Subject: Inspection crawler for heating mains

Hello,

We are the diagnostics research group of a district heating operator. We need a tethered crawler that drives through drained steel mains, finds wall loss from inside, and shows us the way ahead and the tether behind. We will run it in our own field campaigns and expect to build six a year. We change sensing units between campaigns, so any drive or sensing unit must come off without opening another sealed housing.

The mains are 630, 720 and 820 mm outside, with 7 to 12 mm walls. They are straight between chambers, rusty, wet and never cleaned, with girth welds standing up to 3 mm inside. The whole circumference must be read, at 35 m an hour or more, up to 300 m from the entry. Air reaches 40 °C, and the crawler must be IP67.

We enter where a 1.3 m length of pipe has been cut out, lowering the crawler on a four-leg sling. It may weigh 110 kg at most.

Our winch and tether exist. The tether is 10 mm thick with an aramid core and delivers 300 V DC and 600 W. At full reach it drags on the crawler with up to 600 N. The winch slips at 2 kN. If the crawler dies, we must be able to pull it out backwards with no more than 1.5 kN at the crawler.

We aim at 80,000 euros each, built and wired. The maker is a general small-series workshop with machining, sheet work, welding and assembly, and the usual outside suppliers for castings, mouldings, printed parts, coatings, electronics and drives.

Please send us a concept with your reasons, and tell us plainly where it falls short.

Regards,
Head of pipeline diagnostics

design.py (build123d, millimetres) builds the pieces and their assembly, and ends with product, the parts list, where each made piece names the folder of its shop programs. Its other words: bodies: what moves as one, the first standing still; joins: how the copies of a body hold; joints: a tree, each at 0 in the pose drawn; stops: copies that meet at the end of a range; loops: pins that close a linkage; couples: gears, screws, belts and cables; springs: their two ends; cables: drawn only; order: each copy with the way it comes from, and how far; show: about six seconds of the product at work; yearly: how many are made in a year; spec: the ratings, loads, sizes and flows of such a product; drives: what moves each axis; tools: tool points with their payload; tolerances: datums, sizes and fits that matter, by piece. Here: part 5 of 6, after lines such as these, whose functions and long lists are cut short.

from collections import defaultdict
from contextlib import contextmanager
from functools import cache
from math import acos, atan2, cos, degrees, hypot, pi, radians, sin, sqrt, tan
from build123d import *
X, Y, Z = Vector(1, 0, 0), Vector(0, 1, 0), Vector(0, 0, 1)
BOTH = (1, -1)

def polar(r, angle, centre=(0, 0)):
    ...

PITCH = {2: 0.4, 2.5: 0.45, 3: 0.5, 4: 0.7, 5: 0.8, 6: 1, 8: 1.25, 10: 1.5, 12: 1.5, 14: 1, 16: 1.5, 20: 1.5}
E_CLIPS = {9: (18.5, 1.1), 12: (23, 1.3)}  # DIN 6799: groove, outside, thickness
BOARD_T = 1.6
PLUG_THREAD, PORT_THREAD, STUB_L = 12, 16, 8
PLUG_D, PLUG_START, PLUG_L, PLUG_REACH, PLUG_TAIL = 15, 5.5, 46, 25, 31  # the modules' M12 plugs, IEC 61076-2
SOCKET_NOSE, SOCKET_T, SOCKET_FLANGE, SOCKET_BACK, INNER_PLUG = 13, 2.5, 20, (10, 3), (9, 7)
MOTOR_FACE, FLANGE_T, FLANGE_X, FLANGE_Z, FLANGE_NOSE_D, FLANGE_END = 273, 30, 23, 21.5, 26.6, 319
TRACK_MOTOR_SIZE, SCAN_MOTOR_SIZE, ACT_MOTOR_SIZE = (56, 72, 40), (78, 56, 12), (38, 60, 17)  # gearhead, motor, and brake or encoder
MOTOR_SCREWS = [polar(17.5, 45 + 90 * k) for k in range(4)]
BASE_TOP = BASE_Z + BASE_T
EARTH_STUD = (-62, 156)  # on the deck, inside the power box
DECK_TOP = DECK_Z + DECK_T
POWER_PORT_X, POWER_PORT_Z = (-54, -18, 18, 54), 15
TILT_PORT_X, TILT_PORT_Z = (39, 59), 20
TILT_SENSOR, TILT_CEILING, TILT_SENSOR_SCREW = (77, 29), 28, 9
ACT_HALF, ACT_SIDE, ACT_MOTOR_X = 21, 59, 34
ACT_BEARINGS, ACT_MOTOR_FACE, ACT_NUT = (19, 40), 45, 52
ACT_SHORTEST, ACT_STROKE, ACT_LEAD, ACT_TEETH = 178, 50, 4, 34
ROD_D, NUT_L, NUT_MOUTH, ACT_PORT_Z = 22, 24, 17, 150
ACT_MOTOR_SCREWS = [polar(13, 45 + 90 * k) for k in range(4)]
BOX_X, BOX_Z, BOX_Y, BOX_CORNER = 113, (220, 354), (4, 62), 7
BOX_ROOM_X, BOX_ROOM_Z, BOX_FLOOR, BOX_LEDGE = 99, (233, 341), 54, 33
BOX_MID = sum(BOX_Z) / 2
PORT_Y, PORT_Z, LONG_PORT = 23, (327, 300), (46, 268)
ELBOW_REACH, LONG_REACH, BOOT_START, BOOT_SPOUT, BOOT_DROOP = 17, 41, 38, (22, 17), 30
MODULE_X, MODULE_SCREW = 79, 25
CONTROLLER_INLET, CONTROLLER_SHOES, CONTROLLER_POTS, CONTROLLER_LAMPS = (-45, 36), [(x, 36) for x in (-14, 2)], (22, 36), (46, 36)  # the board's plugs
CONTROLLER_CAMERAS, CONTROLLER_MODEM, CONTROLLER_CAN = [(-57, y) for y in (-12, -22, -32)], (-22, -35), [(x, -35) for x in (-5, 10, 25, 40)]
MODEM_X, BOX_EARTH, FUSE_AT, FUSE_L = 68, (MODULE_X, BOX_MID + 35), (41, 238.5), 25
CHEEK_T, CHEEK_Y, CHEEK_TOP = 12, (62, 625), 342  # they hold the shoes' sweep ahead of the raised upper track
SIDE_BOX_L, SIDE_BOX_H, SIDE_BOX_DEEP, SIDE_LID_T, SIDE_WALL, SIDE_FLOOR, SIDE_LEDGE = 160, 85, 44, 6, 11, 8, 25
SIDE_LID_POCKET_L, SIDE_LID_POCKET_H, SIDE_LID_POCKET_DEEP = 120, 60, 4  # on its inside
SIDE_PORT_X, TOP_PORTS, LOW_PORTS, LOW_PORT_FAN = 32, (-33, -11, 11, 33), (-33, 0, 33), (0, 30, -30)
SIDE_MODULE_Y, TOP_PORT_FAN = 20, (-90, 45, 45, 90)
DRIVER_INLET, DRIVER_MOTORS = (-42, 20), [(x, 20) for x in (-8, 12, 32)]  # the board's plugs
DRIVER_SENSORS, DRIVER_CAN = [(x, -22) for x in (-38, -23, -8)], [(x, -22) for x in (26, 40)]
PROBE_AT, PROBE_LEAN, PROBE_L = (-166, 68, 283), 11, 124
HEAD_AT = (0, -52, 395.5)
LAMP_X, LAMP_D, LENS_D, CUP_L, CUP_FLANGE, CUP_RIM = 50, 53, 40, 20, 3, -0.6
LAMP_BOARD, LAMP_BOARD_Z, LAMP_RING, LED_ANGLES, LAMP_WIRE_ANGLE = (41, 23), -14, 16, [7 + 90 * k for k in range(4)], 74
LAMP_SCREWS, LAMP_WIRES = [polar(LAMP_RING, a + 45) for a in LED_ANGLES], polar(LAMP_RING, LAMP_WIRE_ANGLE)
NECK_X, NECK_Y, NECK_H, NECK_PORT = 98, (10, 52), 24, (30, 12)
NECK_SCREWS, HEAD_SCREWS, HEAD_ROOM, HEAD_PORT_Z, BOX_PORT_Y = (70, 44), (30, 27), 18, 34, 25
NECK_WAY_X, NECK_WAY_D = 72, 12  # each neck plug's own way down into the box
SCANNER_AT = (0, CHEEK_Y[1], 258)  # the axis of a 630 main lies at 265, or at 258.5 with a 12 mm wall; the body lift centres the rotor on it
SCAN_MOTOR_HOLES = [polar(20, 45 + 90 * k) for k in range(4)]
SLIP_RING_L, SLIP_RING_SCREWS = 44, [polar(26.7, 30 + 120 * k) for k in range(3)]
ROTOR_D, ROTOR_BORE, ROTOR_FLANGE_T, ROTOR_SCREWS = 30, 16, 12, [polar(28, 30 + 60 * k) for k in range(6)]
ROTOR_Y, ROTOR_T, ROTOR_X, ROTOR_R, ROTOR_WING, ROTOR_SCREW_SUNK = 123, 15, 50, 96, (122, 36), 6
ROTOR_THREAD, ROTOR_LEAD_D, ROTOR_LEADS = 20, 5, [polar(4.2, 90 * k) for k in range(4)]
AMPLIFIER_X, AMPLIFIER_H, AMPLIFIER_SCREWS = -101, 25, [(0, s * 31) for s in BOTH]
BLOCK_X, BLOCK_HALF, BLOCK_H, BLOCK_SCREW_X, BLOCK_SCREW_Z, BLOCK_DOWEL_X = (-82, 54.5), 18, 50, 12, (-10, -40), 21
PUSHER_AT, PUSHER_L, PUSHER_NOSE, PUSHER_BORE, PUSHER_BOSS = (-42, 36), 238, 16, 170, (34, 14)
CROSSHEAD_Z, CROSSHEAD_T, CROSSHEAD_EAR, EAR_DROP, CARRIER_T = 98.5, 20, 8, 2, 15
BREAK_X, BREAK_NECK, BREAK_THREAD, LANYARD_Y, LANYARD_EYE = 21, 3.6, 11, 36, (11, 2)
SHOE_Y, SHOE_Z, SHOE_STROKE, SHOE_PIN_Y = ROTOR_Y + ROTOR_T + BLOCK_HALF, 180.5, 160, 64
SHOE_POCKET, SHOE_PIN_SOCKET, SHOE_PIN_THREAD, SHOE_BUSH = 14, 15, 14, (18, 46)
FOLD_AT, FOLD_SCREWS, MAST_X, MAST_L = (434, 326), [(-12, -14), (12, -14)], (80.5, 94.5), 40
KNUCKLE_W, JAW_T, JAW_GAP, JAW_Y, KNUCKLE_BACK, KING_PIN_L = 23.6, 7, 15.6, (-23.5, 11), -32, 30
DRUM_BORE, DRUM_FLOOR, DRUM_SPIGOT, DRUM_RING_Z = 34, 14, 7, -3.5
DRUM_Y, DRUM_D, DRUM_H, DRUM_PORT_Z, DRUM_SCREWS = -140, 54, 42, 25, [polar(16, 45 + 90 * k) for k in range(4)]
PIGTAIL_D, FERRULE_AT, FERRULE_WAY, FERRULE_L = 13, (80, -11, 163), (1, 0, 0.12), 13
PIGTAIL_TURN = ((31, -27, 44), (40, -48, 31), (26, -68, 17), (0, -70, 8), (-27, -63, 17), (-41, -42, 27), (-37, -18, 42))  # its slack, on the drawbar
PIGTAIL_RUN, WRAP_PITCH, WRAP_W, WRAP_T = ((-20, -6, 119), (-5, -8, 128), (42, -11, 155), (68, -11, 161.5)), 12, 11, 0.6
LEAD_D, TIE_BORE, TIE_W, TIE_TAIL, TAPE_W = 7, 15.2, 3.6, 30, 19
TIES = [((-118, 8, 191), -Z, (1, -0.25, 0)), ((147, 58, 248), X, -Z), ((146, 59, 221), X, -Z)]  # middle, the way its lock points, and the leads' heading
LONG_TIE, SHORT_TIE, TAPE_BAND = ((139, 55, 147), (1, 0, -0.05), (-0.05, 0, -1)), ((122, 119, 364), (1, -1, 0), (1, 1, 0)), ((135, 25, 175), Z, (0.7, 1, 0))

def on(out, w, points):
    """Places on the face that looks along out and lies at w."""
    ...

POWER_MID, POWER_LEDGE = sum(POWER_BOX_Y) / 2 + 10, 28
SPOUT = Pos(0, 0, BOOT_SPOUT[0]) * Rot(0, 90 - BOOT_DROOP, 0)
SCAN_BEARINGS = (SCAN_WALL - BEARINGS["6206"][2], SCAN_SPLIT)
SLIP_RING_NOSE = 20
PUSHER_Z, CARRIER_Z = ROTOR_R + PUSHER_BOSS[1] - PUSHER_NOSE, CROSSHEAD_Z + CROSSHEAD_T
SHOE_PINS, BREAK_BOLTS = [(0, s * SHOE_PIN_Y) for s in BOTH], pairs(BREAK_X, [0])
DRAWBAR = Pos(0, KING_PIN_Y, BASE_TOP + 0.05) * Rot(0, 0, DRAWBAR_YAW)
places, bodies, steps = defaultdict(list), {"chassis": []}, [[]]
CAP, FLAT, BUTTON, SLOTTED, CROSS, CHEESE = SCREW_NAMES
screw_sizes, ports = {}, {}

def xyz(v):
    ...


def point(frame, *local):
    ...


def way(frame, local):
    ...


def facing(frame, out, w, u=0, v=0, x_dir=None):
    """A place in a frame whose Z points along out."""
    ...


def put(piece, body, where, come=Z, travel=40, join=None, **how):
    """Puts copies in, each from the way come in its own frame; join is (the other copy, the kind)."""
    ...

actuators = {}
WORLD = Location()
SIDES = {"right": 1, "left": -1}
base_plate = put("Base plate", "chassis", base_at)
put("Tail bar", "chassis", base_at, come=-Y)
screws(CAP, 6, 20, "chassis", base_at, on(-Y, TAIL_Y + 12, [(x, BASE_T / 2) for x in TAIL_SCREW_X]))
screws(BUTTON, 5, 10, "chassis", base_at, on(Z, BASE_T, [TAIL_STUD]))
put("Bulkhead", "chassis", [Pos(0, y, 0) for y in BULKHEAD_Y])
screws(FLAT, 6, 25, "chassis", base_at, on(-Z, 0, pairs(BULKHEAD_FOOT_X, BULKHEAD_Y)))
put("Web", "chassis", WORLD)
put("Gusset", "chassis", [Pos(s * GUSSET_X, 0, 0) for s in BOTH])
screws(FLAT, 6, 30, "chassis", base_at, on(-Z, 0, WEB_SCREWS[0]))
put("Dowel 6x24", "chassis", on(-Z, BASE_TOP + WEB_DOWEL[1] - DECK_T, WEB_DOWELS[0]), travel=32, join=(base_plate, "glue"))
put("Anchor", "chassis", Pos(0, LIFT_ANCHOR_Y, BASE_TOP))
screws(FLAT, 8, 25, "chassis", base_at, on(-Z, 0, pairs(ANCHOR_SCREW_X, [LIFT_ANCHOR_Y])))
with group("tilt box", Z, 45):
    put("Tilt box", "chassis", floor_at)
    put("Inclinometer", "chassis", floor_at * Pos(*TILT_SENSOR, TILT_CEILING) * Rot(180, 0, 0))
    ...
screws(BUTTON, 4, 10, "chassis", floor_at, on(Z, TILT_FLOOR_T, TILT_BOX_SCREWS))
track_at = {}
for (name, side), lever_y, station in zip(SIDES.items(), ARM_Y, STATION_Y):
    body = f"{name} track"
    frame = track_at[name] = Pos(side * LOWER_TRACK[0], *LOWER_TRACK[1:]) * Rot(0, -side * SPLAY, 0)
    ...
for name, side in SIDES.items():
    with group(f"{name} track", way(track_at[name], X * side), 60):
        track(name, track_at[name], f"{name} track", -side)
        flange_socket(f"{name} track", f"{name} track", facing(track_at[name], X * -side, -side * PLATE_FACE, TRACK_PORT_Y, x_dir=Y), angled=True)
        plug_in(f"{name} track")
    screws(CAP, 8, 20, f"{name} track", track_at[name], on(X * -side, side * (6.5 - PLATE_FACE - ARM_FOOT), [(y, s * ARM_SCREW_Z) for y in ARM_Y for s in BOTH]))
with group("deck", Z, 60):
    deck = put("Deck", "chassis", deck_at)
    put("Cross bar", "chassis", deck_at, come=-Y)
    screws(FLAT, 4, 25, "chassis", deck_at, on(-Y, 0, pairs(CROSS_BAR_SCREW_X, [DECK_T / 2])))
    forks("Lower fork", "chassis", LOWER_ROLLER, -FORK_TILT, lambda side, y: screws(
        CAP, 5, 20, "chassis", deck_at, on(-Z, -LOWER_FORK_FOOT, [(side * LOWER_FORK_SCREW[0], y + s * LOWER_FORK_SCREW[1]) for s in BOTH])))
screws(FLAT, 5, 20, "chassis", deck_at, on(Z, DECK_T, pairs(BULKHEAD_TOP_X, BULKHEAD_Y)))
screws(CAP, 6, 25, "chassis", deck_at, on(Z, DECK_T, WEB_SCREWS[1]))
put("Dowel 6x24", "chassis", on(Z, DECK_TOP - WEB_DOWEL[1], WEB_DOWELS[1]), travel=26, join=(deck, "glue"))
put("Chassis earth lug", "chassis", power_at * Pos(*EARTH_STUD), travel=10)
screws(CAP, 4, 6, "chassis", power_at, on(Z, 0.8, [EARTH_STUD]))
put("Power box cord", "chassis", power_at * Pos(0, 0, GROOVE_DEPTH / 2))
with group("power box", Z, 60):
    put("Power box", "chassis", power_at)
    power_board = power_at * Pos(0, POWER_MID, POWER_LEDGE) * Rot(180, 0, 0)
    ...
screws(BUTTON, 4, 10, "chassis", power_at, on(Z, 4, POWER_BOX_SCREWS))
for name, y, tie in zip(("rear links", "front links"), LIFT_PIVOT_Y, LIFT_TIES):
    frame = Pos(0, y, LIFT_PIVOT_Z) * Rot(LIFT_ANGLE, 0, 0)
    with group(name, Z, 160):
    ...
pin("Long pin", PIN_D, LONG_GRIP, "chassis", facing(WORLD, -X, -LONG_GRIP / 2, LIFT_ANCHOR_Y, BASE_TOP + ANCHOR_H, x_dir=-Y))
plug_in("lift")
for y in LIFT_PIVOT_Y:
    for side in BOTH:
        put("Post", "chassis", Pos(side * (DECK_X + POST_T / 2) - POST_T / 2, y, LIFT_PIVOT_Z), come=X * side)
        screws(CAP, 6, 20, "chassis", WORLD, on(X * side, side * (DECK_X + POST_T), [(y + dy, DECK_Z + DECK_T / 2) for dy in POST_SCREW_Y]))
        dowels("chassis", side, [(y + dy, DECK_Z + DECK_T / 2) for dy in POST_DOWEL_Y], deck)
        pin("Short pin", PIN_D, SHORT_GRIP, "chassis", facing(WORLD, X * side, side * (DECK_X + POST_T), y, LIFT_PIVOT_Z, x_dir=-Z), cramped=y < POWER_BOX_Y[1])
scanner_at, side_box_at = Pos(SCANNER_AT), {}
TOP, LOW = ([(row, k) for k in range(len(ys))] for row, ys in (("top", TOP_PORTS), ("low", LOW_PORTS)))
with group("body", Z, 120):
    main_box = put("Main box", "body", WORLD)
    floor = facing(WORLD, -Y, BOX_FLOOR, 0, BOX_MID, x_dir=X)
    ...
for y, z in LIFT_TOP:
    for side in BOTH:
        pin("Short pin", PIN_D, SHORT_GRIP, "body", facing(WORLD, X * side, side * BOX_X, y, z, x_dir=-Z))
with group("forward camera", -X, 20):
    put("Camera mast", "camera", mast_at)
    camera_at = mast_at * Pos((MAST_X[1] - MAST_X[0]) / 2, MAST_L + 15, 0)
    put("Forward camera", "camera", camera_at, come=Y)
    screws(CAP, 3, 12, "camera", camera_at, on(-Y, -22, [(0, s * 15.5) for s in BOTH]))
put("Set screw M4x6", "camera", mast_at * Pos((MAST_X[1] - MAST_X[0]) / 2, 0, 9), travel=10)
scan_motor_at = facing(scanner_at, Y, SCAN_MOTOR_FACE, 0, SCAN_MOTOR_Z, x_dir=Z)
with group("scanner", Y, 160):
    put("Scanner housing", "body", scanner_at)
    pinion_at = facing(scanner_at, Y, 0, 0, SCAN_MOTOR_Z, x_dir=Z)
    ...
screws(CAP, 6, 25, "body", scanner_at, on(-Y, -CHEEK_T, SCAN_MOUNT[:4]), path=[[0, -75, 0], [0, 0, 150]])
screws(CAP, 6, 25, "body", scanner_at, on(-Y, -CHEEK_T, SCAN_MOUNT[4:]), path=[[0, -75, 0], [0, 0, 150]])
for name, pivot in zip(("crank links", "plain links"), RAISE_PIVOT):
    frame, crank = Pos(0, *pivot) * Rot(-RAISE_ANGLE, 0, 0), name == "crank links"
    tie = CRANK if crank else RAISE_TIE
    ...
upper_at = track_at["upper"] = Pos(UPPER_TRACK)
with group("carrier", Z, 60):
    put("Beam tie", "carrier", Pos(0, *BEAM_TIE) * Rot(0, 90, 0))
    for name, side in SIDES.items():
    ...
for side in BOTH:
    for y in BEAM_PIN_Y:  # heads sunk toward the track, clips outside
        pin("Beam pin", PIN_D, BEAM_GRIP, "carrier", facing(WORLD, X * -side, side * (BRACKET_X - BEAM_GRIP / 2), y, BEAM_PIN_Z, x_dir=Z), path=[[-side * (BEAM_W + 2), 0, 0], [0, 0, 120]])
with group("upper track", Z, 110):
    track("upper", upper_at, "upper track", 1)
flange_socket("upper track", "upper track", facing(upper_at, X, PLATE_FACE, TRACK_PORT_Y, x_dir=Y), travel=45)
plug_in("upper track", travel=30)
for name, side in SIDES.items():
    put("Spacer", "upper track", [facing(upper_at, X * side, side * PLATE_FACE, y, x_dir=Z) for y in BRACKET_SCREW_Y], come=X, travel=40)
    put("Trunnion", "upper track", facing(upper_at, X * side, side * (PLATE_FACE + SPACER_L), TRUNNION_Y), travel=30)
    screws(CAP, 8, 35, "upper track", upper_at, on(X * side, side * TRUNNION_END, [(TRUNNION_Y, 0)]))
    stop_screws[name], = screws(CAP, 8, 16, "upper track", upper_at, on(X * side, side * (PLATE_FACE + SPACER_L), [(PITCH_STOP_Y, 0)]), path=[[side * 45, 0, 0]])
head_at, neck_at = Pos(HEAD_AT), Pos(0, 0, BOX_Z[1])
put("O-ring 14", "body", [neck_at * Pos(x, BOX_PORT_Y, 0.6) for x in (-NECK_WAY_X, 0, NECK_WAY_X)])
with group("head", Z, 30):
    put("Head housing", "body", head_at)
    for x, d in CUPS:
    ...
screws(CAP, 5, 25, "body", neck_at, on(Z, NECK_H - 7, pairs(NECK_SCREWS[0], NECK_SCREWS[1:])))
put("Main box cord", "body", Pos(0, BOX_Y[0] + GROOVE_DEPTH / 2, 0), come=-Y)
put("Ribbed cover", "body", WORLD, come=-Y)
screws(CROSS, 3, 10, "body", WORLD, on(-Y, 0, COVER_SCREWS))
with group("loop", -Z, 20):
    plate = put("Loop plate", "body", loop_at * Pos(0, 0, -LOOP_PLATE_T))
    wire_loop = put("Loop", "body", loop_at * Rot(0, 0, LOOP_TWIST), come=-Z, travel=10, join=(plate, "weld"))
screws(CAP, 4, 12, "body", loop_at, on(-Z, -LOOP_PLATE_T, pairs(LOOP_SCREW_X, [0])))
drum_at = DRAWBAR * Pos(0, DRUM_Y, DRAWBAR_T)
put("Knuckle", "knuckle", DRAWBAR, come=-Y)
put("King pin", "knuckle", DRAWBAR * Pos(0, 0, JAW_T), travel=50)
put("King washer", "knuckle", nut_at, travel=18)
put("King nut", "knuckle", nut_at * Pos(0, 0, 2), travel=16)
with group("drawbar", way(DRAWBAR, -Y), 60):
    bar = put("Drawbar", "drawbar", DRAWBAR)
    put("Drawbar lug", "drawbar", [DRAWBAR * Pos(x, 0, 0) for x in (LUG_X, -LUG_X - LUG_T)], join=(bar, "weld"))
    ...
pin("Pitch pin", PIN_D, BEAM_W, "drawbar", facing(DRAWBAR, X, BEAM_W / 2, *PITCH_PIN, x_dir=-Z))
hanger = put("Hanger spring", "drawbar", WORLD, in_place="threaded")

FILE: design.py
# What sits on the leads
ferrule_at = Plane(FERRULE_AT, z_dir=FERRULE_WAY).location
grey_tie, *cream_ties = [Plane(*tie).location for tie in TIES]
put("Ferrule", "chassis", ferrule_at * Pos(0, 0, -FERRULE_L / 2), in_place="tied")
put("Cable tie", "chassis", grey_tie, in_place="tied")
put("Cable tie", "body", cream_ties, in_place="tied")
long_tie, short_tie, tape_band = (Plane(*tie).location for tie in (LONG_TIE, SHORT_TIE, TAPE_BAND))
put("Long tie", "chassis", long_tie, in_place="tied")
put("Short tie", "body", short_tie, in_place="tied")
put("Tape band", "chassis", tape_band * Pos(0, 0, -TAPE_W / 2), in_place="wound")
put("Spiral wrap", "chassis", WORLD, in_place="wound")
put("Long spiral wrap", "drawbar", DRAWBAR, in_place="wound")


# ---------------------------------------------------------------- materials, finishes and bought parts
STAINLESS = {"material": "stainless steel 304", "finish": "stainless steel"}
YELLOW = {"material": "structural steel S355", "finish": "#e3c010 paint"}
WHITE = {"material": "aluminium 6061-T6", "finish": "#ecece6 paint"}
YELLOW_ALLOY = {**WHITE, "finish": YELLOW["finish"]}
RED = {"material": "aluminium 6061-T6", "finish": "#d8201c paint"}
ORANGE = {"material": "aluminium 7075-T6", "finish": "#f2590f paint"}
ANODISED = {"material": "aluminium 6061-T6", "finish": "aluminium"}
HARD = {"material": "aluminium 7075-T6", "finish": "aluminium"}
PALE = {"material": "aluminium 6061-T6", "finish": "#c9d5e2 paint"}
BLACK = {"material": "aluminium 6061-T6", "finish": "black paint"}
GEAR_STEEL = {"material": "alloy steel 42CrMo4", "finish": "blackened steel"}
PIN_STEEL = {"material": "alloy steel 42CrMo4", "finish": "nickel"}
BRONZE = {"material": "phosphor bronze", "finish": "bronze"}
SPRING_STEEL = {"material": "stainless spring steel 301", "finish": "stainless steel"}
BOARD = {"material": "FR4", "finish": "#0e8f62 plastic"}
ACETAL = {"material": "acetal (POM)", "finish": "black plastic"}


def thread(male, d, pitch, start, end):
    return {"male": male, "d": d, "pitch": pitch, "from": xyz(start), "to": xyz(end)}


def taps(where, d, depth):
    return [thread(False, d, PITCH[d], place.position, (place * Pos(0, 0, -depth)).position) for place in where]


def bought(name, material, finish, grams, *threads, **more):
    return {"bought": name, "material": material, "finish": finish, "grams": grams, **({"threads": list(threads)} if threads else {}), **more}


def bush(bore, outside, length):
    return bought(f"PTFE-lined plain bush ISO 3547 {bore} x {outside} x {length}", "phosphor bronze", "bronze", round(0.006 * (outside ** 2 - bore ** 2) * length, 1))


def screw(standard, d, length):
    if standard in (CAP, FLAT, BUTTON):
        return {"bought": f"{standard} M{d}x{length}", "finish": "stainless steel"}
    head = {SLOTTED: "slotted countersunk", CROSS: "cross-recessed countersunk", CHEESE: "slotted cheese head"}[standard]
    return bought(f"{head} screw {standard[:3]} {standard[3:]} M{d} x {length}", "stainless steel 304", "stainless steel", round(0.007 * d * d * length, 1),
                  thread(True, d, PITCH[d], (0, 0, 0 if standard == CHEESE else -d / 2), (0, 0, -length)))


def shim(size, grams):
    return bought(f"shim washer DIN 988 {size}, chosen at assembly", "stainless steel 304", "stainless steel", grams)


def cord(length):
    return bought(f"NBR O-ring, 2 mm cord, {length} long", "rubber NBR", "black rubber", round(0.004 * length, 1))


STUB = thread(True, PORT_THREAD, 1.5, (0, 0, 0), (0, 0, -STUB_L))
SMALL_STUB = thread(True, PLUG_THREAD, 1.5, (0, 0, 0), (0, 0, -STUB_L))
TRACK_MOTOR = "planetary gear motor 42 mm, brushless 48 V 90 W, 50:1, with brake and encoder"
SCAN_MOTOR = "planetary gear motor 52 mm IP67 with flange seal, brushless 48 V 100 W, 126:1, with encoder"
# Its 32 x 60 motor gives 62 mN m at 1.7 A, which is 3.8 kN on the screw, and 87 at the peak
ACT_MOTOR = "planetary gear motor 32 mm, DC 24 V 40 W, 123:1, with batteryless multi-turn absolute encoder (SSI)"
FOLD_MOTOR = "self-locking worm gear motor IP67, DC 24 V 5 W, 1.7 rpm, with end switches and a potentiometer on its output"
PUSHER = "tubular linear actuator IP67, DC 24 V 15 W, 250 N, 160 mm stroke, self-locking, with end switches and a potentiometer"
SLIP_RING = "capsule slip ring IP67 with flange seal, 2 ways 10 A and 10 ways 2 A, with absolute angle encoder (CAN)"
BEVEL_SET = "bevel gearbox set, module 1.25, 45:15 teeth, hardened, with shank pinion"
CODINGS = {"Module": "Y-coded hybrid to IEC 61076-2-113, 50 V, 4 x 6 A and 4 signal poles",
           "Power": "L-coded to IEC 61076-2-111, 63 V, 4 x 16 A and earth",
           "Signal": "A-coded to IEC 61076-2-101, 30 V, 8 x 2 A"}
NOSE, COUPLING = (thread(male, PLUG_THREAD, 1, (0, 0, PLUG_START), (0, 0, SOCKET_NOSE)) for male in (True, False))

MADE = {
    "Base plate": YELLOW, "Deck": YELLOW, "Cross bar": YELLOW, "Bulkhead": YELLOW, "Web": YELLOW_ALLOY, "Gusset": YELLOW_ALLOY, "Tail bar": STAINLESS, "Anchor": ORANGE,
    "Tilt box": WHITE, "Tilt floor": WHITE, "Power box": WHITE, "Cable clamp": ACETAL, "Swing arm": ANODISED, "Lever arm": ANODISED,
    "Track case": ANODISED, "Side plate": HARD, "Slide strip": ACETAL, "Motor flange": HARD, "Drive shaft": STAINLESS,
    "Sprocket": HARD, "Idler": HARD, "Idler axle": STAINLESS, "Cleat": STAINLESS,
    "Actuator housing": ANODISED, "Actuator lid": ANODISED, "Actuator cap": ANODISED, "Motor gear": GEAR_STEEL, "Screw gear": GEAR_STEEL,
    "Lead screw": {**GEAR_STEEL, "threads": [thread(True, 10, 1, (0, 0, 12.5), (0, 0, ACT_BEARINGS[0]))]},
    "Actuator nut": {**BRONZE, "threads": [thread(False, ROD_D, 1, (0, 0, NUT_L), (0, 0, 34))]},
    "Actuator rod": {**STAINLESS, "threads": [thread(True, ROD_D, 1, (0, 0, ACT_NUT + NUT_L + 2 - ACT_SHORTEST), (0, 0, ACT_NUT + 35 - ACT_SHORTEST))]},
    "Long pin": PIN_STEEL, "Short pin": PIN_STEEL, "Beam pin": STAINLESS, "Pitch pin": STAINLESS, "Lever pin": STAINLESS, "Cross shaft": PIN_STEEL,
    "Lift tie": PIN_STEEL, "Crank tie": PIN_STEEL, "Link tie": STAINLESS, "Beam tie": STAINLESS, "Spacer": STAINLESS, "Trunnion": STAINLESS,
    "Lift sleeve": ANODISED, "Crank sleeve": ANODISED, "Shaft sleeve": ANODISED,
    "Post": ORANGE, "Lift link": ORANGE, "Crank link": ORANGE, "Plain link": ORANGE, "Beam": ORANGE, "Bracket": ORANGE, "Guide rod": PIN_STEEL,
    "Guide bush": BRONZE, "Track spring": SPRING_STEEL, "Upper fork": PALE, "Lower fork": PALE, "Roller": STAINLESS,
    "Main box": WHITE, "Ribbed cover": WHITE, "Cheek": WHITE, "Mid wall": WHITE, "Front wall": WHITE, "Side box": WHITE, "Side lid": WHITE,
    "Controller board": BOARD, "Driver board": BOARD, "Sensor board": BOARD, "Lamp board": BOARD,
    "Probe head": {**RED, "threads": taps(on(Z, 0, [(0, 0)]), PORT_THREAD, 27)},
    "Probe tube": {**RED, "threads": [thread(True, PORT_THREAD, 1.5, (0, 0, -12), (0, 0, -24))]},
    "Head housing": WHITE, "Head face": RED, "Head gasket": {"material": "rubber NBR", "finish": "black rubber"}, "Lamp cup": BLACK, "Lens cup": BLACK,
    "Neck": WHITE, "Loop plate": STAINLESS, "Loop": STAINLESS, "Camera mast": BLACK,
    "Scanner housing": WHITE, "Scanner cover": WHITE, "Rotor gear": GEAR_STEEL, "Scanner pinion": GEAR_STEEL, "Rotor sleeve": STAINLESS,
    "Rotor shaft": {**PIN_STEEL, "threads": [thread(True, ROTOR_D, 1.5, (0, 0, -5), (0, 0, SCAN_BEARINGS[0]))]},
    "Rotor beam": ANODISED, "Guide block": ANODISED, "Shoe guide rod": PIN_STEEL, "Shoe carrier": HARD, "Shoe bush": BRONZE, "Shoe spring": SPRING_STEEL,
    "Crosshead": {**HARD, "threads": taps(on(Z, CROSSHEAD_T, BREAK_BOLTS), 6, BREAK_THREAD + 2)},
    "Break bolt": {"material": "brass C360", "finish": "brass", "threads": [thread(True, 6, 1, (0, 0, 1 - CARRIER_T), (0, 0, -CARRIER_T - BREAK_THREAD))]},
    "Wear plate": {**STAINLESS, "finish": "chrome"}, "Pole shoe": {"material": "mild steel S235", "finish": "blackened steel"},
    "Shoe": {**YELLOW_ALLOY, "threads": taps(on(-Z, SHOE_POCKET + SHOE_PIN_SOCKET, SHOE_PINS), 8, SHOE_PIN_THREAD + 2)},
    "Shoe pin": {**PIN_STEEL, "threads": [thread(True, 8, 1.25, (0, 0, 2), (0, 0, SHOE_PIN_THREAD))]},
    "Shoe roller": {**STAINLESS, "material": "stainless steel 420"},
    "Knuckle": STAINLESS, "Drawbar": STAINLESS, "Drawbar lug": STAINLESS, "Tether drum": STAINLESS, "Drum cap": STAINLESS,
}
BOUGHT = {
    **{name: screw(*size) for name, size in screw_sizes.items()},
    **{f"Bearing {size} {ring}": {"bought": f"BEARING {size}"} for size in ("698", "6804") for ring in ("outer", "inner")},
    **{f"Bearing {size} {ring}": bought(f"stainless ball bearing S{size}-2RS, sealed, with waterproof grease", "stainless steel 420", "stainless steel", grams)
       for size, rings in (("6002", (21, 9)), ("6003", (27, 12))) for ring, grams in zip(("outer", "inner"), rings)},
    **{f"Bearing S698 {ring}": bought("stainless ball bearing S698-2RS, sealed, with waterproof grease", "stainless steel 420", "stainless steel", grams) for ring, grams in (("outer", 5), ("inner", 2))},
    **{f"Bearing 6206 {ring}": bought("deep groove ball bearing 6206-2RS", "bearing steel 100Cr6", "steel", grams) for ring, grams in (("outer", 135), ("inner", 65))},
    "Needle bearing": bought("drawn cup needle bearing HK1612", "bearing steel 100Cr6", "steel", 12),
    "Thrust washer": bought("bronze thrust washer 16 x 26, chosen at assembly", "phosphor bronze", "bronze", 1.4),
    "Shim 8": shim("8 x 14", 0.4), "Shim 12": shim("12 x 18", 1.1), "Shim 16": shim("16 x 22", 1.4), "Shim 22": shim("22 x 32", 1), "Shim 25": shim("25 x 35", 1.6),
    "Bearing 7201 outer": bought("angular contact ball bearing 7201", "bearing steel 100Cr6", "steel", 25),
    "Bearing 7201 inner": bought("angular contact ball bearing 7201", "bearing steel 100Cr6", "steel", 11),
    **{f"E-clip {size}": {"bought": f"DIN6799 {size}", "finish": "stainless steel"} for size in E_CLIPS},
    **{f"Key {size}": bought(f"parallel key DIN 6885 A {size}", "steel C45", "steel", grams) for size, grams in (("6x6x20", 5.3), ("8x7x28", 11.5), ("4x4x10", 1.1))},
    **{f"Dowel {size}": {"bought": f"ISO2338 {size}"} for size in ("3x10", "6x20", "6x24", "6x45", "6x60", "8x30")},
    "Roller axle": bought("pull-out dowel pin ISO 8733 8 x 28", "stainless steel 304", "stainless steel", 10),
    "Lanyard eye": bought("flat eye terminal M5, swaged on 2 mm stainless wire rope", "stainless steel 316", "stainless steel", 1.2),
    "King pin": bought("shoulder screw ISO 7379 12 x 30, M10", "stainless steel 316", "stainless steel", 52, thread(True, 10, 1.5, (0, 0, -KING_PIN_L), (0, 0, -KING_PIN_L - 16))),
    "King washer": {"bought": "ISO7089 M10", "finish": "stainless steel"}, "King nut": {"bought": "ISO7040 M10", "finish": "stainless steel"},
    "Set screw M4x6": {"bought": "ISO4026 M4x6"}, "Rivet": {"bought": "RIVET 3x5"}, "O-ring 14": {"bought": "ORING 14x1.5"}, "O-ring 30": {"bought": "ORING 30x2"},
    **{f"{coding} socket": bought(f"M12 panel socket IP68, {poles}", "brass C360", "chrome", 14, SMALL_STUB, NOSE) for coding, poles in CODINGS.items()},
    **{f"{coding} {form}": bought(f"{shape} M12 plug IP68, {poles}", "brass C360", "chrome", grams, COUPLING)
       for coding, poles in CODINGS.items() for form, shape, grams in (("plug", "straight", 20), ("elbow", "right-angle", 24)) if f"{coding} {form}" in places},
    "Flange socket": bought(f"M12 socket IP68 on a 20 mm square flange with gasket, {CODINGS['Module']}", "brass C360", "chrome", 14, NOSE),
    "Inner plug": bought("keyed 8-pole crimp plug, for the back of an M12 flange socket", "PBT-GF30", "black plastic", 1),
    "Rotor gland": bought("cable gland M20 IP68 with a four-hole seal, 4 x 5 mm", "brass C360", "chrome", 34, thread(True, ROTOR_THREAD, 1.5, (0, 0, 0), (0, 0, -STUB_L))),
    "Tether gland": {"bought": "GLAND M16", "finish": "chrome"},
    "Blanking plug": bought("blanking plug M12 x 1.5", "brass C360", "chrome", 9, SMALL_STUB),
    "Bush 8x20": bush(8, 10, 20), "Bush 12x12": bush(12, 14, 12), "Bush 12x20": bush(12, 14, 20), "Bush 16x20": bush(16, 18, 20), "Bush 20x20": bush(20, 23, 20), "Bush 22x8": bush(22, 25, 8),
    "Lip seal 20": bought("NBR shaft seal 20 x 28 x 4", "rubber NBR", "black rubber", 2),
    "Lip seal 35": bought("NBR shaft seal 35 x 47 x 7", "rubber NBR", "black rubber", 8),
    "Wiper 22": bought("NBR double-lip rod seal and wiper 22 x 28 x 4", "rubber NBR", "black rubber", 2),
    "Case cord": cord(690), "Tilt box cord": cord(175), "Power box cord": cord(590), "Main box cord": cord(610), "Side box cord": cord(410), "Scanner cord": cord(400),
    "Lock nut M10": bought("slotted lock nut M10 x 1", "steel C45", "steel", 5, thread(False, 10, 1, (0, 0, 0), (0, 0, 4))),
    "Lock nut M30": bought("slotted lock nut KM6, M30 x 1.5", "steel C45", "steel", 40, thread(False, ROTOR_D, 1.5, (0, 0, 0), (0, 0, 7))),
    "Track belt": bought("endless polyurethane timing belt 50 AT10/960, thick back, punched for cleats", "TPU", "#c9961e plastic", 300),
    "Crown wheel": bought(BEVEL_SET, "case-hardening steel 16MnCr5", "steel", 145), "Bevel pinion": bought(BEVEL_SET, "case-hardening steel 16MnCr5", "steel", 70),
    "Track gearmotor": bought(TRACK_MOTOR, "steel C45", "black paint", 1050, *taps(on(Z, 0, MOTOR_SCREWS), 4, 8)),
    "Track gearmotor shaft": bought(TRACK_MOTOR, "steel C45", "steel", 30),
    "Scanner gearmotor": bought(SCAN_MOTOR, "steel C45", "black paint", 1270, *taps(on(Z, 0, SCAN_MOTOR_HOLES), 5, 10)),
    "Scanner gearmotor shaft": bought(SCAN_MOTOR, "steel C45", "steel", 45),
    "Actuator gearmotor": bought(ACT_MOTOR, "steel C45", "black paint", 490, *taps(on(Z, 0, ACT_MOTOR_SCREWS), 3, 6)),
    "Actuator gearmotor shaft": bought(ACT_MOTOR, "steel C45", "steel", 15),
    "Fold gearmotor": bought(FOLD_MOTOR, "aluminium A380", "black paint", 190, *taps(on(-X, 0, FOLD_SCREWS), 4, 10)),
    "Fold gearmotor shaft": bought(FOLD_MOTOR, "steel C45", "steel", 20),
    "Shoe actuator": bought(PUSHER, "stainless steel 304", "stainless steel", 480, thread(True, 20, 1.5, (0, 0, 0), (0, 0, PUSHER_NOSE))),
    "Shoe actuator rod": bought(PUSHER, "stainless steel 304", "stainless steel", 120, *taps(on(Z, 0, [(0, 0)]), 6, 14)),
    "Slip ring": bought(SLIP_RING, "aluminium 6061-T6", "black plastic", 110), "Slip ring rotor": bought(SLIP_RING, "PBT-GF30", "black plastic", 15),
    "Converter": bought("isolated DC/DC converter, full brick, 300 V to 48 V, 600 W, current-limited and short-circuit proof", "aluminium 6061-T6", "black plastic", 230),
    "Auxiliary converter": bought("DC/DC converter 48 V to 24 V, 200 W", "aluminium 6061-T6", "black plastic", 45),
    "Servo drive": bought("brushless servo drive module 48 V 5 A (15 A peak), CAN, with brake output", "aluminium 6061-T6", "black plastic", 40),
    "Video encoder": bought("video encoder module, two inputs to Ethernet, 12 V 3 W", "aluminium 6061-T6", "black plastic", 35),
    "Tether modem": bought("VDSL tether modem with Ethernet switch, 12 V 4 W", "aluminium 6061-T6", "black plastic", 70),
    "Inclinometer": bought("two-axis inclinometer 24 V, CAN", "aluminium 6061-T6", "black plastic", 18),
    "Air sensor": bought("temperature and humidity sensor 3.3 V, I2C, with sintered filter", "sintered stainless steel", "steel", 12),
    "Camera module": bought("colour camera 12 V 1.5 W with wide-angle lens, M16 barrel", "aluminium 6061-T6", "black plastic", 25, thread(True, 16, 1.5, (0, 0, 0), (0, 0, 13))),
    "Forward camera": bought("sealed bullet camera with lamp ring, 12 V 4 W", "aluminium 6061-T6", "black paint", 90, *taps(on(-Y, -15, [(0, s * 15.5) for s in BOTH]), 3, 7)),
    "Earth lug": bought("toothed ring terminal M3, tinned brass", "brass C360", "chrome", 0.2),
    "Chassis earth lug": bought("toothed ring terminal M4, tinned brass", "brass C360", "chrome", 0.3),
    "Fuse": bought("fuse 5 x 20, T 3.15 A 400 V DC, in a covered holder", "PBT-GF30", "black plastic", 4),
    "Wire sleeve": bought("NBR sleeve 6 x 4.6, 6 long", "rubber NBR", "black rubber", 0.1),
    "Spot lamp": bought("LED spot module 24 V 3 W with collimator", "aluminium 6061-T6", "chrome", 5),
    "Lamp window": bought("toughened sight glass 50 x 3", "glass", "clear", 15), "Lens window": bought("toughened sight glass 37 x 3", "glass", "clear", 8),
    "Yoke": bought("cut C core 100 x 57 x 52, build 32", "electrical steel M270-35A", "steel", 1700),
    "Excitation coil": bought("excitation coil, 175 turns of 23 x 0.07 copper foil and polyimide film, class F, 8 A 26 W", "copper", "copper", 570),
    "Coil amplifier": bought("potted four-quadrant current amplifier IP67, 48 V 8 A, CAN, with brake chopper and 5 V output", "aluminium 6061-T6", "black plastic", 110),
    "Elbow plug": bought("right-angle circular plug IP68 on its M16 socket, 19 poles 3 A", "brass C360", "chrome", 85, STUB),
    **{f"{name} elbow": bought("right-angle circular plug IP68 on its flanged M16 socket, 19 poles 3 A", "brass C360", "chrome", 88, STUB) for name in ("Neck", "Probe")},
    **{f"{name} gasket": bought("NBR flat gasket for a flanged M16 socket, 2 thick", "rubber NBR", "black rubber", grams) for name, grams in (("Neck", 0.7), ("Probe", 1))},
    "Tether elbow": bought("right-angle circular plug IP68 on its M16 socket, 2 x 400 V 10 A, earth and one pair", "brass C360", "chrome", 120, STUB),
    "Long elbow": bought("extended right-angle circular plug IP68 on its M16 socket, 2 x 16 A and earth", "brass C360", "chrome", 110, STUB),
    "Tether plug": bought("straight circular plug IP68 on its M16 socket, 2 x 400 V 10 A, earth and one pair", "stainless steel 304", "stainless steel", 150, STUB),
    "Plug boot": bought("right-angle strain relief boot for a 19 mm plug and a 7 mm lead", "rubber NBR", "black rubber", 10),
    "Cable tie": bought("cable tie 3.6 x 100", "PA6", "black plastic", 0.3), "Ferrule": bought("cable band 13 wide", "stainless steel 304", "stainless steel", 2),
    "Long tie": bought("cable tie 3.6 x 140", "PA6", "dark grey plastic", 0.4), "Short tie": bought("cable tie 3.6 x 80", "PA6", "dark grey plastic", 0.2),
    "Tape band": bought("self-amalgamating tape, 19 wide", "rubber EPDM", "#4b4f52 rubber", 0.6),
    **{name: bought("spiral cable wrap 13 mm, cut to length", "HDPE", "#3a4048 plastic", grams, flexible=True) for name, grams in (("Spiral wrap", 2), ("Long spiral wrap", 5.5))},
    "Eye bolt": bought("eye bolt M8 x 15, eye as DIN 580", "stainless steel 316", "stainless steel", 50, thread(True, 8, 1.25, (0, 0, 0), (0, 0, -15))),
    "Snap hook": bought("snap hook DIN 5299 C, 6 x 80", "stainless steel 316", "stainless steel", 42),
    "Hanger spring": bought("extension spring 2 x 18 x 300 with eyes", "stainless spring steel 301", "stainless steel", 170, flexible=True),
}


# ---------------------------------------------------------------- cables
# Each has the slack for its joints' whole range. The ties that hold the hidden runs along the cheeks and links are left out
cables = []
BLACK_LEAD, GREY, CREAM, GREEN, EARTH = "#2c3038 rubber", "#4b4f52 rubber", "#d9d4bd rubber", "#b9dc90 rubber", "green yellow rubber"


def cable(d, finish, *runs):
    """Each run is a body and its stations: a point, or (point, heading) where the heading is given."""
    stations = [(body, *(s if len(s) == 2 else (s, None))) for body, *run in runs for s in run]
    points, through = [Vector(p) for _, p, _ in stations], []
    for k, (body, _, heading) in enumerate(stations):
        chords = [(b - a).normalized() / (b - a).length ** 0.5 for a, b in zip(points[max(k - 1, 0):k + 1], points[max(k, 1):k + 2])]
        through.append([body, xyz(points[k]), xyz(Vector(heading or sum(chords, Vector())).normalized())])
    cables.append({"d": d, "finish": finish, "through": through})


def leaving(frame, *heights):
    """Stations along the Z of a gland or plug."""
    return [(point(frame, 0, 0, z), way(frame, Z)) for z in heights]


def entering(frame, *heights):
    return [(point(frame, 0, 0, z), way(frame, -Z)) for z in heights]


def outside(name, sense=1):
    """The tail of a port's plug; sense is -1 for a lead that arrives."""
    place, angled, *_ = ports[name]
    return (point(place, PLUG_TAIL, 0, PLUG_REACH), way(place, X * sense)) if angled else (point(place, 0, 0, PLUG_L), way(place, Z * sense))


def inside(name, sense=1):
    """The back of a port's socket."""
    return point(ports[name][0], 0, 0, -STUB_L), way(ports[name][0], Z * -sense)


def plug_tail(name):
    return point(elbow_at[name], 50, 0, ELBOW_REACH), way(elbow_at[name], X)


def tied(k, *ties):
    """Where the kth of three leads passes through ties."""
    return [(point(tie, *polar(LEAD_D / sqrt(3), 120 * k), 0), way(tie, Z)) for tie in ties]


def wrapped(frame, run):
    """Stations along a run of the pigtail, inside its wrap."""
    path, count = Edge.make_spline([Vector(p) for p in run]), 2 * len(run)
    return [(point(frame, *(path @ (k / count))), way(frame, path % (k / count))) for k in range(count + 1)]


def onto(board, plug, via):
    """Stations from a point, across a board and down to one of its plugs."""
    above, normal = Vector(point(board, *plug, 17)), Vector(way(board, Z))
    across = above - Vector(via)
    across = (across - normal * across.dot(normal)).normalized()
    return [via, (xyz(above - across * 5), across), (point(board, *plug, BOARD_T), -normal)]


RED_LEAD, BLUE_LEAD = "red rubber", "blue rubber"
POLES = ((3, RED_LEAD), (-3, BLUE_LEAD))

# Tether, and its wrapped pigtail to the main box
cable(10, BLACK_LEAD, ("drawbar", (point(tether_at, 0, 0, 110), way(tether_at, -Z)), *entering(tether_at, 25, -STUB_L)))
for aside, colour in (*POLES, (0, BLACK_LEAD)):
    cable(2.5, colour, ("drawbar", *[point(drum_at, aside, s * (DRUM_BORE / 2 - 1), DRUM_PORT_Z - 2) for s in (-1, 1)]))
for s in BOTH:
    cable(2.5, EARTH, ("drawbar", (point(drum_at, 0, s * (DRUM_BORE / 2 - 1), DRUM_PORT_Z - 5.5), way(drum_at, Y * -s)), point(drum_at, 0, s * 3.4, DRUM_FLOOR + 0.8)))
cable(PIGTAIL_D, BLACK_LEAD, ("drawbar", *leaving(plug_at, 66), point(DRAWBAR, 8, -36, 46), *wrapped(DRAWBAR, PIGTAIL_TURN)),
      ("chassis", *wrapped(WORLD, PIGTAIL_RUN), *leaving(ferrule_at, -FERRULE_L / 2, FERRULE_L / 2), (121, -9, 176)), ("body", ((130, 23, 216), Z)))
# 48 V and earth, from the long elbow to the left box
cable(LEAD_D, GREY, ("body", *leaving(supply_boot * SPOUT, BOOT_SPOUT[1]), outside(("left", "low", 0), -1)))
# Three leads to the right box, under the clamp: 48 V and earth, 24 V and CAN, and Ethernet, video and 12 V from the main box
GREY_RUNS = [([outside(("left", "low", 1)), (-165, 106, 173)], [(-155, 68, 175), (-140, 30, 182)], (154, 68, 170), [(165, 106, 173), outside(("right", "low", 1), -1)]),
             ([outside(("left", "low", 2)), (-125, 134, 174)], [(-129, 80, 178), (-134, 36, 185)], (144, 66, 173), [(131, 100, 174), (125, 136, 173), outside(("right", "low", 2), -1)]),
             ([*leaving(signal_boot * SPOUT, BOOT_SPOUT[1]), (-129, 52, 212)], [(-133, 46, 196), (-137, 20, 191)], (151, 60, 180), [outside(("right", "low", 0), -1)])]
for k, (start, left, right, end) in enumerate(GREY_RUNS):
    z = 183 + LEAD_D * k
    cable(LEAD_D, GREY, ("body", *start), ("chassis", *left, *tied(k, grey_tie), (-70, 13 - 2 * k, z + k), ((-16, 21.4, z), X), ((16, 21.4, z), X), (62, 9, z - 10), (104, 8, z - 14), *tied(2 - k, *[tape_band * Pos(0, 0, -s * TAPE_W / 2) for s in BOTH]), right), ("body", *end))
# Down the right side: the two lower tracks and the chassis' supply. The supply's slack for the body lift lies in a loop under the deck
cable(LEAD_D, CREAM, ("body", plug_tail("right"), (136, 79, 342), (148, 87, 324), (152, 65, 290), *tied(0, *cream_ties)),
      ("chassis", (137, 55, 190), *tied(0, long_tie), (126, 38, 104), (110, 26, 48), (72, 50, 32), (24, 100, 28), (16, 190, 24), (40, 250, 21), (82, 252, 19)), ("right track", outside("right track", -1)))
cable(LEAD_D, CREAM, ("body", plug_tail(("right", "neck")), *leaving(short_tie, -TIE_W / 2, TIE_W / 2), ((138, 126, 364), X), ((160, 103, 361), (0, -1, -0.3)), (141, 72, 337), (141, 58, 284), *tied(1, *cream_ties)),
      ("chassis", (126, 58, 190), *tied(1, long_tie), (120, 48, 96), (107, 42, 44), (70, 84, 36), (36, 116, 38), (-8, 160, 34), (-22, 216, 28), (-44, 252, 22), (-82, 252, 19)), ("left track", outside("left track", -1)))
cable(LEAD_D, CREAM, ("body", outside(("right", "top", 0)), (145, 72, 288), *tied(2, *cream_ties)),
      ("chassis", (130, 70, 190), *tied(2, long_tie), (112, 62, 120), (60, 60, 118), ((0, 60, 116), -X), ((-31, 91, 115), Y), ((0, 122, 114), X), (34, 123, 111), (56, 119, 90), outside(("tilt", 1), -1)))
# Chassis: tilt box, power box and the three actuators
cable(LEAD_D, CREAM, ("chassis", outside(("tilt", 0)), (16, 136, 77), (-13, 187, 77), (-19, 232, 80), (-19, 280, 106), (-22, 296, 148), (-42, 272, 174), outside(("power", 0), -1)))

cable(LEAD_D, CREAM, ("chassis", outside(("power", 1)), ((-38, 251.5, 152), (-4, 1.5, -4.6))), ("left spread case", outside("left spread", -1)))
cable(LEAD_D, CREAM, ("chassis", outside(("power", 2)), (20, 270, 174), (38, 298, 152)), ("right spread case", outside("right spread", -1)))
cable(LEAD_D, CREAM, ("chassis", outside(("power", 3)), (58, 300, 170), (76, 350, 168), (108, 365, 169), ((127, 388, 176), (0, 1, 0.3))), ("lift case", outside("lift", -1)))
cable(LEAD_D, GREEN, ("body", outside(("right", "top", 3)), (140, 262, 298), (114, 312, 268), (84, 356, 270)),
      ("crank links", (80, 352, 306), (80, 260, 324), (84, 170, 341)), ("carrier", (94, 143, 365)), ("upper track", (103, 158, 393), (104, 187, 409), outside("upper track", -1)))
cable(LEAD_D, CREAM, ("body", outside(("left", "top", 3)), (-145, 218, 350), (-144, 266, 304), (-134, 328, 256)), ("raise case", outside("raise", -1)))
# Forward camera and its drive
cable(5, CREAM, ("body", outside(("right", "top", 2)), (172, 218, 304), (157, 290, 280), (140, 380, 236), (130, 416, 236), ((BOX_X + 14, FOLD_AT[0], FOLD_AT[1] - 68), Z)))
cable(5, CREAM, ("body", outside(("right", "top", 1)), (181, 210, 307), (164, 290, 296), (150, 370, 296), (136, 396, 338), (108, 424, 353)),
      ("camera", (90, 468, 376), (point(camera_at, 0, 0, 34), -Z)))
# Left side: 24 V and CAN to the main box, the air probe, the scanner's motor and its slip ring
cable(LEAD_D, CREAM, ("body", plug_tail("left"), (-138, 103, 362), ((-145, 126, 341), -Z), outside(("left", "top", 0), -1)))
cable(5, CREAM, ("body", plug_tail("probe"), (-172, 140, 310), ((-179, 148, 330), Z), ((-162, 148, 347), X), outside(("left", "top", 1), -1)))
cable(LEAD_D, CREAM, ("body", outside(("left", "top", 2)), (-155, 200, 358), (-156, 290, 292), (-142, 400, 270), (-107, 448, 264), (-70, 452, 226), (-44, 434, 200), (-16, 434, 194),
                      (point(scan_motor_at, 0, 0, -sum(SCAN_MOTOR_SIZE)), Y)))
cable(LEAD_D, CREAM, ("body", plug_tail(("left", "neck")), (-120, 130, 362), (-124, 230, 322), (-126, 320, 288), (-124, 420, 284), (-100, 470, 280), (-40, 490, 266), ((0, 530, SCANNER_AT[2]), Y), (point(ring_at, 0, 0, -SLIP_RING_L), Y)))
# Rotor: from the slip ring, through the hollow shaft and a hole of the gland each, to the amplifiers and the actuators; on from each amplifier to its shoe; and each shoe's lanyard
for name, frame in shoe_at.items():
    def at_rotor(*local):
        return point(frame, *local)

    def along_shaft(k):
        return [(at_rotor(ROTOR_LEADS[k][0], y - SHOE_Y, ROTOR_LEADS[k][1]), way(frame, Y)) for y in (SLIP_RING_NOSE - CHEEK_T, ROTOR_Y + 42)]
    lid = AMPLIFIER_H - BLOCK_HALF
    cable(ROTOR_LEAD_D, BLACK_LEAD, ("rotor", *along_shaft(2), at_rotor(-14, 44, -4), at_rotor(-42, 66, -8), at_rotor(-85, 55, -12), (at_rotor(AMPLIFIER_X, lid, -12), way(frame, -Y))))
    cable(ROTOR_LEAD_D, BLACK_LEAD, ("rotor", *along_shaft(3), at_rotor(-6, 40, -24), at_rotor(-30, 66, -80), at_rotor(-42, 72, -118),
                                     (at_rotor(PUSHER_AT[0], PUSHER_AT[1] + 14, PUSHER_Z - PUSHER_L + 10), way(frame, -Y))))
    slack = [at_rotor(*p) for p in ((-104, 45, 10), (-118, 88, -30), (-90, 104, -60), (-58, 100, -34))]
    cable(6, BLACK_LEAD, ("rotor", (at_rotor(AMPLIFIER_X, lid, 12), way(frame, Y)), *slack), (f"{name} shoe", at_rotor(-50, 84, 70), outside(f"{name} shoe", -1)))
    rim, half = (size / 2 for size in LANYARD_EYE)
    cable(2, "stainless steel", (f"{name} arm", (at_rotor(-rim, BLOCK_HALF + half, CROSSHEAD_Z + CROSSHEAD_T / 2), way(frame, (-1, 0.3, -0.5))),
                                 *[at_rotor(*p) for p in ((-16, 32, 101), (-18, 56, 104), (-30, 64, 122), (-26, 44, 136))], (at_rotor(-rim, LANYARD_Y, CARRIER_Z + CARRIER_T + half), way(frame, X))))

# Head: both lamps and the camera's supply to the controller, and its video to the lower left plug
controller, power_driver = places["Controller board"][0], places["Driver board"][0]
neck_foot = BOX_ROOM_Z[1] + 1


def box_port(side, k, sense=1, aside=(0, 0)):
    return (side * (BOX_X - STUB_L), PORT_Y + aside[0], PORT_Z[k] + aside[1]), X * -side * sense


def from_head(lane):
    z = BOX_Z[1] + HEAD_PORT_Z
    return [((lane, HEAD_AT[1] + 52, z), Y), ((lane, BOX_PORT_Y - 9, z), Y), ((lane, BOX_PORT_Y, z - 9), -Z), ((lane, BOX_PORT_Y, neck_foot), -Z)]


def from_neck(side, u, v):
    """From a neck plug down its own way into the box."""
    across = [((side * x, NECK_PORT[0] + v, BOX_Z[1] + NECK_PORT[1] - u), X * -side) for x in (NECK_X - STUB_L, NECK_WAY_X + 7)]
    return across + [((side * (NECK_WAY_X + u), BOX_PORT_Y + v, z), -Z) for z in (BOX_Z[1] + 3, neck_foot)]


for side in BOTH:
    start, lane = point(facing(head_at, -Y, 0, side * LAMP_X, x_dir=X), *LAMP_WIRES, LAMP_BOARD_Z), side * 2.7
    cable(2.5, BLACK_LEAD, ("body", (start, Y), (start[0], HEAD_AT[1] + 26, start[2]), (side * 19, HEAD_AT[1] + 42, HEAD_AT[2] - 4), *from_head(lane), *onto(controller, CONTROLLER_LAMPS, (lane, 17, 335))))
cable(2, RED_LEAD, ("body", (point(head_at, 1, CUP_L + 22, 0), Y), *from_head(1), *onto(controller, CONTROLLER_CAMERAS[0], (1, 17, 335))))
cable(2, BLACK_LEAD, ("body", (point(head_at, -1, CUP_L + 22, 0), Y), *from_head(-1), ((-8, 12, 334), (-1, 0, -0.4)), ((-82, 12, 304), (-1, 0, -0.2)), box_port(-1, 1, -1, (-3, 3))))
# Main box: 300 V through the fuse to the converter, and 48 V from it to the servo drives and the long elbow
drive_strip, earth_lug = (BOX_FLOOR - 11.5, BOX_MID + 15), (BOX_EARTH[0] + 3.2, BOX_FLOOR - 0.8, BOX_EARTH[1])
cable(2.5, RED_LEAD, ("body", box_port(1, 1, aside=(0, 3)), (94, 15, PORT_Z[1]), (72, 11, 272), (50, 12, 248), (point(fuse_at, 0, 7, 12), Y)))
cable(2.5, RED_LEAD, ("body", (point(fuse_at, 0, FUSE_L + 2, 12), -Y), (FUSE_AT[0], 15, 276), (FUSE_AT[0], 23, 294), ((FUSE_AT[0], BOX_FLOOR - 13, BOX_MID + 10), Y)))
cable(2.5, BLUE_LEAD, ("body", box_port(1, 1, aside=(0, -3)), (95, 32, PORT_Z[1] - 3), (72, 37, BOX_MID + 5), ((46, BOX_FLOOR - 13, BOX_MID - 9), Y)))
for z, colour in POLES:
    output = (-44, BOX_FLOOR - 13, BOX_MID + 3 * z), -Y
    cable(2.5, colour, ("body", output, (-50, 38, BOX_MID + 2 + 3 * z), (-62, 38, BOX_MID + 9 + z), ((z - MODULE_X, *drive_strip), Y)))
    cable(2.5, colour, ("body", output, (-20, 38, BOX_MID + 20 + z), (56, 38, BOX_MID + 20 + z), ((MODULE_X - z, *drive_strip), Y)))
    cable(3, colour, ("body", output, (-62, 38, BOX_MID - 10 + z), (-90, 39, LONG_PORT[1] + z), ((STUB_L - BOX_X, LONG_PORT[0], LONG_PORT[1] + z), -X)))
cable(2.5, EARTH, ("body", box_port(1, 1, aside=(3, 0)), (95, 29, PORT_Z[1] + 2), (94, 38, PORT_Z[1] + 10), earth_lug))
cable(2.5, EARTH, ("body", earth_lug, (84, 44, 322), (56, 38, 320), (-56, 37, 318), (-90, 36, 284), ((STUB_L - BOX_X, LONG_PORT[0] - 4, LONG_PORT[1]), -X)))
# The modem: the tether's pair, the controller's serial line, and Ethernet to the lower left plug
cable(4, BLACK_LEAD, ("body", box_port(1, 1, aside=(-3, 0)), ((97, 19, PORT_Z[1]), (-1, -0.3, 0)), (86, 11, PORT_Z[1]), ((MODEM_X + 8, BOX_LEDGE - 16, PORT_Z[1]), Y)))
cable(4, BLACK_LEAD, ("body", (MODEM_X - 20, 22, BOX_MID), *onto(controller, CONTROLLER_MODEM, (30, 18, BOX_MID - 4))))
cable(4, BLUE_LEAD, ("body", ((MODEM_X - 8, BOX_LEDGE - 16, PORT_Z[1]), -Y), ((48, 9, PORT_Z[1]), -X), ((-76, 9, PORT_Z[1] - 2), -X), box_port(-1, 1, -1, (-3, -2))))
# The controller: 24 V and CAN by the upper left plug, 12 V to the lower one, and CAN to both servo drives
for plug, aside in ((CONTROLLER_INLET, 2.5), (CONTROLLER_CAN[0], -2.5)):
    cable(4, BLACK_LEAD, ("body", box_port(-1, 0, aside=(0, aside)), *onto(controller, plug, (-92, 18, PORT_Z[0] + aside - 1))))
for plug, aside in zip(CONTROLLER_CAMERAS[1:], (2, -2)):
    cable(3, RED_LEAD, ("body", box_port(-1, 1, aside=(2, aside)), *onto(controller, plug, (-92, 18, 294 + aside))))
for plug, side in zip(CONTROLLER_CAN[:1:-1], BOTH):
    cable(3, BLACK_LEAD, ("body", ((side * (MODULE_X - 10), *drive_strip), -Y), (side * 60, 37, BOX_MID + 4), (42 + side * 12, 37, BOX_MID - 6), ((42, 33, BOX_MID - 10 - 2 * side), -Y), *onto(controller, plug, (34, 18, BOX_MID - 14))))
# The lower tracks: three phases of 0.75 mm2 and a lead for brake and encoder, from each plug to its servo drive
for k, d in enumerate((2, 2, 2, 3)):
    spot, z = polar(2.6, 90 * k), 316 - 3 * k
    cable(d, BLACK_LEAD, ("body", box_port(1, 0, aside=spot), (95, 29, 323 + spot[1]), (94, 37, z), ((MODULE_X + 13 - 2 * k, *drive_strip), Y)))
    cable(d, BLACK_LEAD, ("body", *from_neck(1, *spot), (NECK_WAY_X - 6, 18 + spot[1], 334 + spot[0]), (43, 16, z + 6), ((41, 33, z), Y), (20, 37, z), (-60, 37, z), ((2 * k - 13 - MODULE_X, *drive_strip), Y)))
# The slip ring's twelve ways: both shoe actuators, their potentiometers, CAN, and 48 V for the amplifiers, which takes doubled poles of the neck plug
for k, plug in enumerate([*CONTROLLER_SHOES, CONTROLLER_POTS, CONTROLLER_CAN[1]]):
    u, v = polar(3.4, 60 * k)
    cable(3, BLACK_LEAD, ("body", *from_neck(-1, u, v), *onto(controller, plug, (8 - NECK_WAY_X - u, 14 + v, 334))))
for k, (z, colour) in enumerate(POLES, 4):
    cable(2.5, colour, ("body", *from_neck(-1, *polar(3.4, 60 * k)), ((-56, 8, 328 + z), X), ((28, 8, 304 + z), (1, 0, -0.3)), ((41, 30, 302 + z), Y), ((28, 38, 300 + z), -X),
                        ((-34, 38, BOX_MID + 3 * z), -X), ((-44, BOX_FLOOR - 13, BOX_MID + 3 * z), Y)))

# Inside the side boxes. An end is a port, a place along a module's terminal strip, or a plug of the board
OVER_BOARD, UNDER_BOARD, PAST_BOARD, STRIP_Z = 40.5, 21.5, 29.8, 15.5
OVER_PLUG, TALL_PLUGS = SIDE_BOX_DEEP + SIDE_LID_POCKET_DEEP / 2, (DRIVER_INLET, *DRIVER_MOTORS)  # JST VH, 16.5 high when mated
SERVO, MODULE = SIDE_MODULE_Y, -SIDE_MODULE_Y


def side_way(name, end, aside, under, tall):
    """Stations, with their headings, from an end to the free room over or under the board."""
    turn, over = (OVER_PLUG, OVER_PLUG) if tall else (OVER_BOARD - 3, OVER_BOARD)
    if isinstance(end, int):
        return [((SIDE_FLOOR + 11.5, end + aside, STRIP_Z), X), ((UNDER_BOARD, end + aside, STRIP_Z), X)]
    if end in TOP + LOW:
        y, up = SIDES[name] * (TOP_PORTS if end in TOP else LOW_PORTS)[end[1]] + aside, 1 if end in TOP else -1
        start, layer = [((SIDE_PORT_X, y, up * (SIDE_BOX_H / 2 - STUB_L)), Z * -up)], (over, y, up * 24)
    else:
        y, up = end[0] + aside, 1 if end[1] > 0 else -1
        start, layer = [((SIDE_LEDGE + BOARD_T, y, end[1]), X), *[((turn, y, end[1] + up * 4), Z * up)] * under], (over, y, end[1])
    return start + ([((SIDE_LEDGE + 0.8, y, up * PAST_BOARD), -X), ((UNDER_BOARD, y, up * 27), Z * -up)] if under else [(layer, X)])


def side_lead(name, d, finish, *ends, aside=0):
    first, second = (side_way(name, end, aside, any(isinstance(end, int) for end in ends), ends[1] in TALL_PLUGS) for end in ends)
    a, b = Vector(first.pop()[0]), Vector(second.pop()[0])
    run = (b - a).normalized()
    stations = [*first, (a + run * 3, run), (b - run * 3, run), *[(p, -heading) for p, heading in reversed(second)]]
    cable(d, finish, ("body", *[(point(side_box_at[name], *p), way(side_box_at[name], heading)) for p, heading in stations]))


SIDE_POWER = {"left": [(LOW[0], MODULE - 10), (LOW[0], SERVO - 10), (LOW[0], LOW[1]), (MODULE + 10, DRIVER_INLET), (MODULE + 10, TOP[0]), (MODULE + 10, LOW[2])],
              "right": [(LOW[1], SERVO - 10), (LOW[2], DRIVER_INLET), (LOW[2], TOP[0])]}
SIDE_MOTORS = {"left": [(TOP[2], SERVO + 10), (TOP[3], DRIVER_MOTORS[0])], "right": [(TOP[3], SERVO + 10), (TOP[2], DRIVER_MOTORS[0])]}
SIDE_SIGNALS = {"left": [(TOP[0], DRIVER_CAN[0]), (DRIVER_CAN[1], SERVO), (DRIVER_CAN[1], LOW[2]), (TOP[2], SERVO + 4), (TOP[3], DRIVER_SENSORS[0]), (TOP[1], DRIVER_SENSORS[2])],
                "right": [(LOW[2], DRIVER_CAN[0]), (DRIVER_CAN[1], SERVO), (DRIVER_CAN[1], TOP[0]), (TOP[3], SERVO + 4), (TOP[2], DRIVER_SENSORS[0]), (TOP[1], MODULE + 10), (LOW[0], MODULE)]}
for name, earth in (("left", (LOW[0], LOW[1])), ("right", (LOW[1], TOP[0]))):
    for ends in SIDE_POWER[name]:
        for aside, colour in POLES:
            side_lead(name, 2.5, colour, *ends, aside=aside / 2)
    for ends in SIDE_MOTORS[name] + SIDE_SIGNALS[name]:
        side_lead(name, 3, BLACK_LEAD, *ends)
    side_lead(name, 2.5, EARTH, *earth, aside=4)
for aside, colour in POLES:  # 12 V for the video encoder, which passes it on to the forward camera
    side_lead("right", 1.5, colour, LOW[0], MODULE - 10, aside=aside)
side_lead("right", 3, BLUE_LEAD, MODULE - 4, LOW[0])  # Ethernet

# Inside the tracks, the actuators, the power box, the tilt box, the probe, the lamps and the shoes
PLUG_BACK = SOCKET_BACK[1] + INNER_PLUG[1]
for name, side in (("right", -1), ("left", 1), ("upper", 1)):
    frame = track_at[name]
    spare = [point(frame, side * x, y, z) for x, y, z in ((2, 90, 14), (-14, 88, 2), (-6, 90, -10))]
    cable(4, BLACK_LEAD, (f"{name} track", *entering(ports[f"{name} track"][0], -PLUG_BACK, -PLUG_BACK - 8), *spare, (point(frame, 0, MOTOR_FACE - sum(TRACK_MOTOR_SIZE), 0), way(frame, Y))))
for name, (frame, _) in actuators.items():
    spare = [point(frame, *polar(r, 45 * k, (ACT_MOTOR_X, 0)), ACT_PORT_Z) for k, r in enumerate([13.7] * 6 + [11], 1)]
    cable(4, BLACK_LEAD, (f"{name} case", point(frame, ACT_SIDE - PLUG_BACK, 0, ACT_PORT_Z), *spare))
for k, plugs in enumerate([(DRIVER_INLET, DRIVER_CAN[0]), *zip(DRIVER_MOTORS, DRIVER_SENSORS)]):
    for plug in plugs:
        cable(4, BLACK_LEAD, ("chassis", inside(("power", k)), *onto(power_driver, plug, (POWER_PORT_X[k] * 0.9, POWER_MID + 42, DECK_TOP + 12))))
cable(2.5, EARTH, ("chassis", inside(("power", 0)), (EARTH_STUD[0], EARTH_STUD[1] + 4.3, DECK_TOP + 0.8)))
cable(4, BLACK_LEAD, ("chassis", inside(("tilt", 1)), (62, 32, 78), ((TILT_SENSOR[0] - 5.8, TILT_SENSOR[1], BASE_TOP + 16), X)))
for d, colour, y in ((4, BLACK_LEAD, 24), (2.5, EARTH, 30)):
    cable(d, colour, ("chassis", inside(("tilt", 1)), (sum(TILT_PORT_X) / 2, y, BASE_TOP + TILT_PORT_Z), inside(("tilt", 0), -1)))
cable(4, BLACK_LEAD, ("body", *entering(probe_at, -STUB_L, 16 - PROBE_L)))
for x in (-LAMP_X, LAMP_X):
    frame = facing(head_at, -Y, 0, x, x_dir=X)
    for shift, colour in POLES:
        aside = shift / 4
        cable(1.2, colour, ("body", (point(frame, 0, aside, LAMP_BOARD_Z), way(frame, -Z)), point(frame, 1 + aside, 3, -CUP_L - 4), point(frame, 3 + aside, 12, -CUP_L - 4),
                            (point(frame, LAMP_WIRES[0], LAMP_WIRES[1] + aside, LAMP_BOARD_Z), way(frame, Z))))
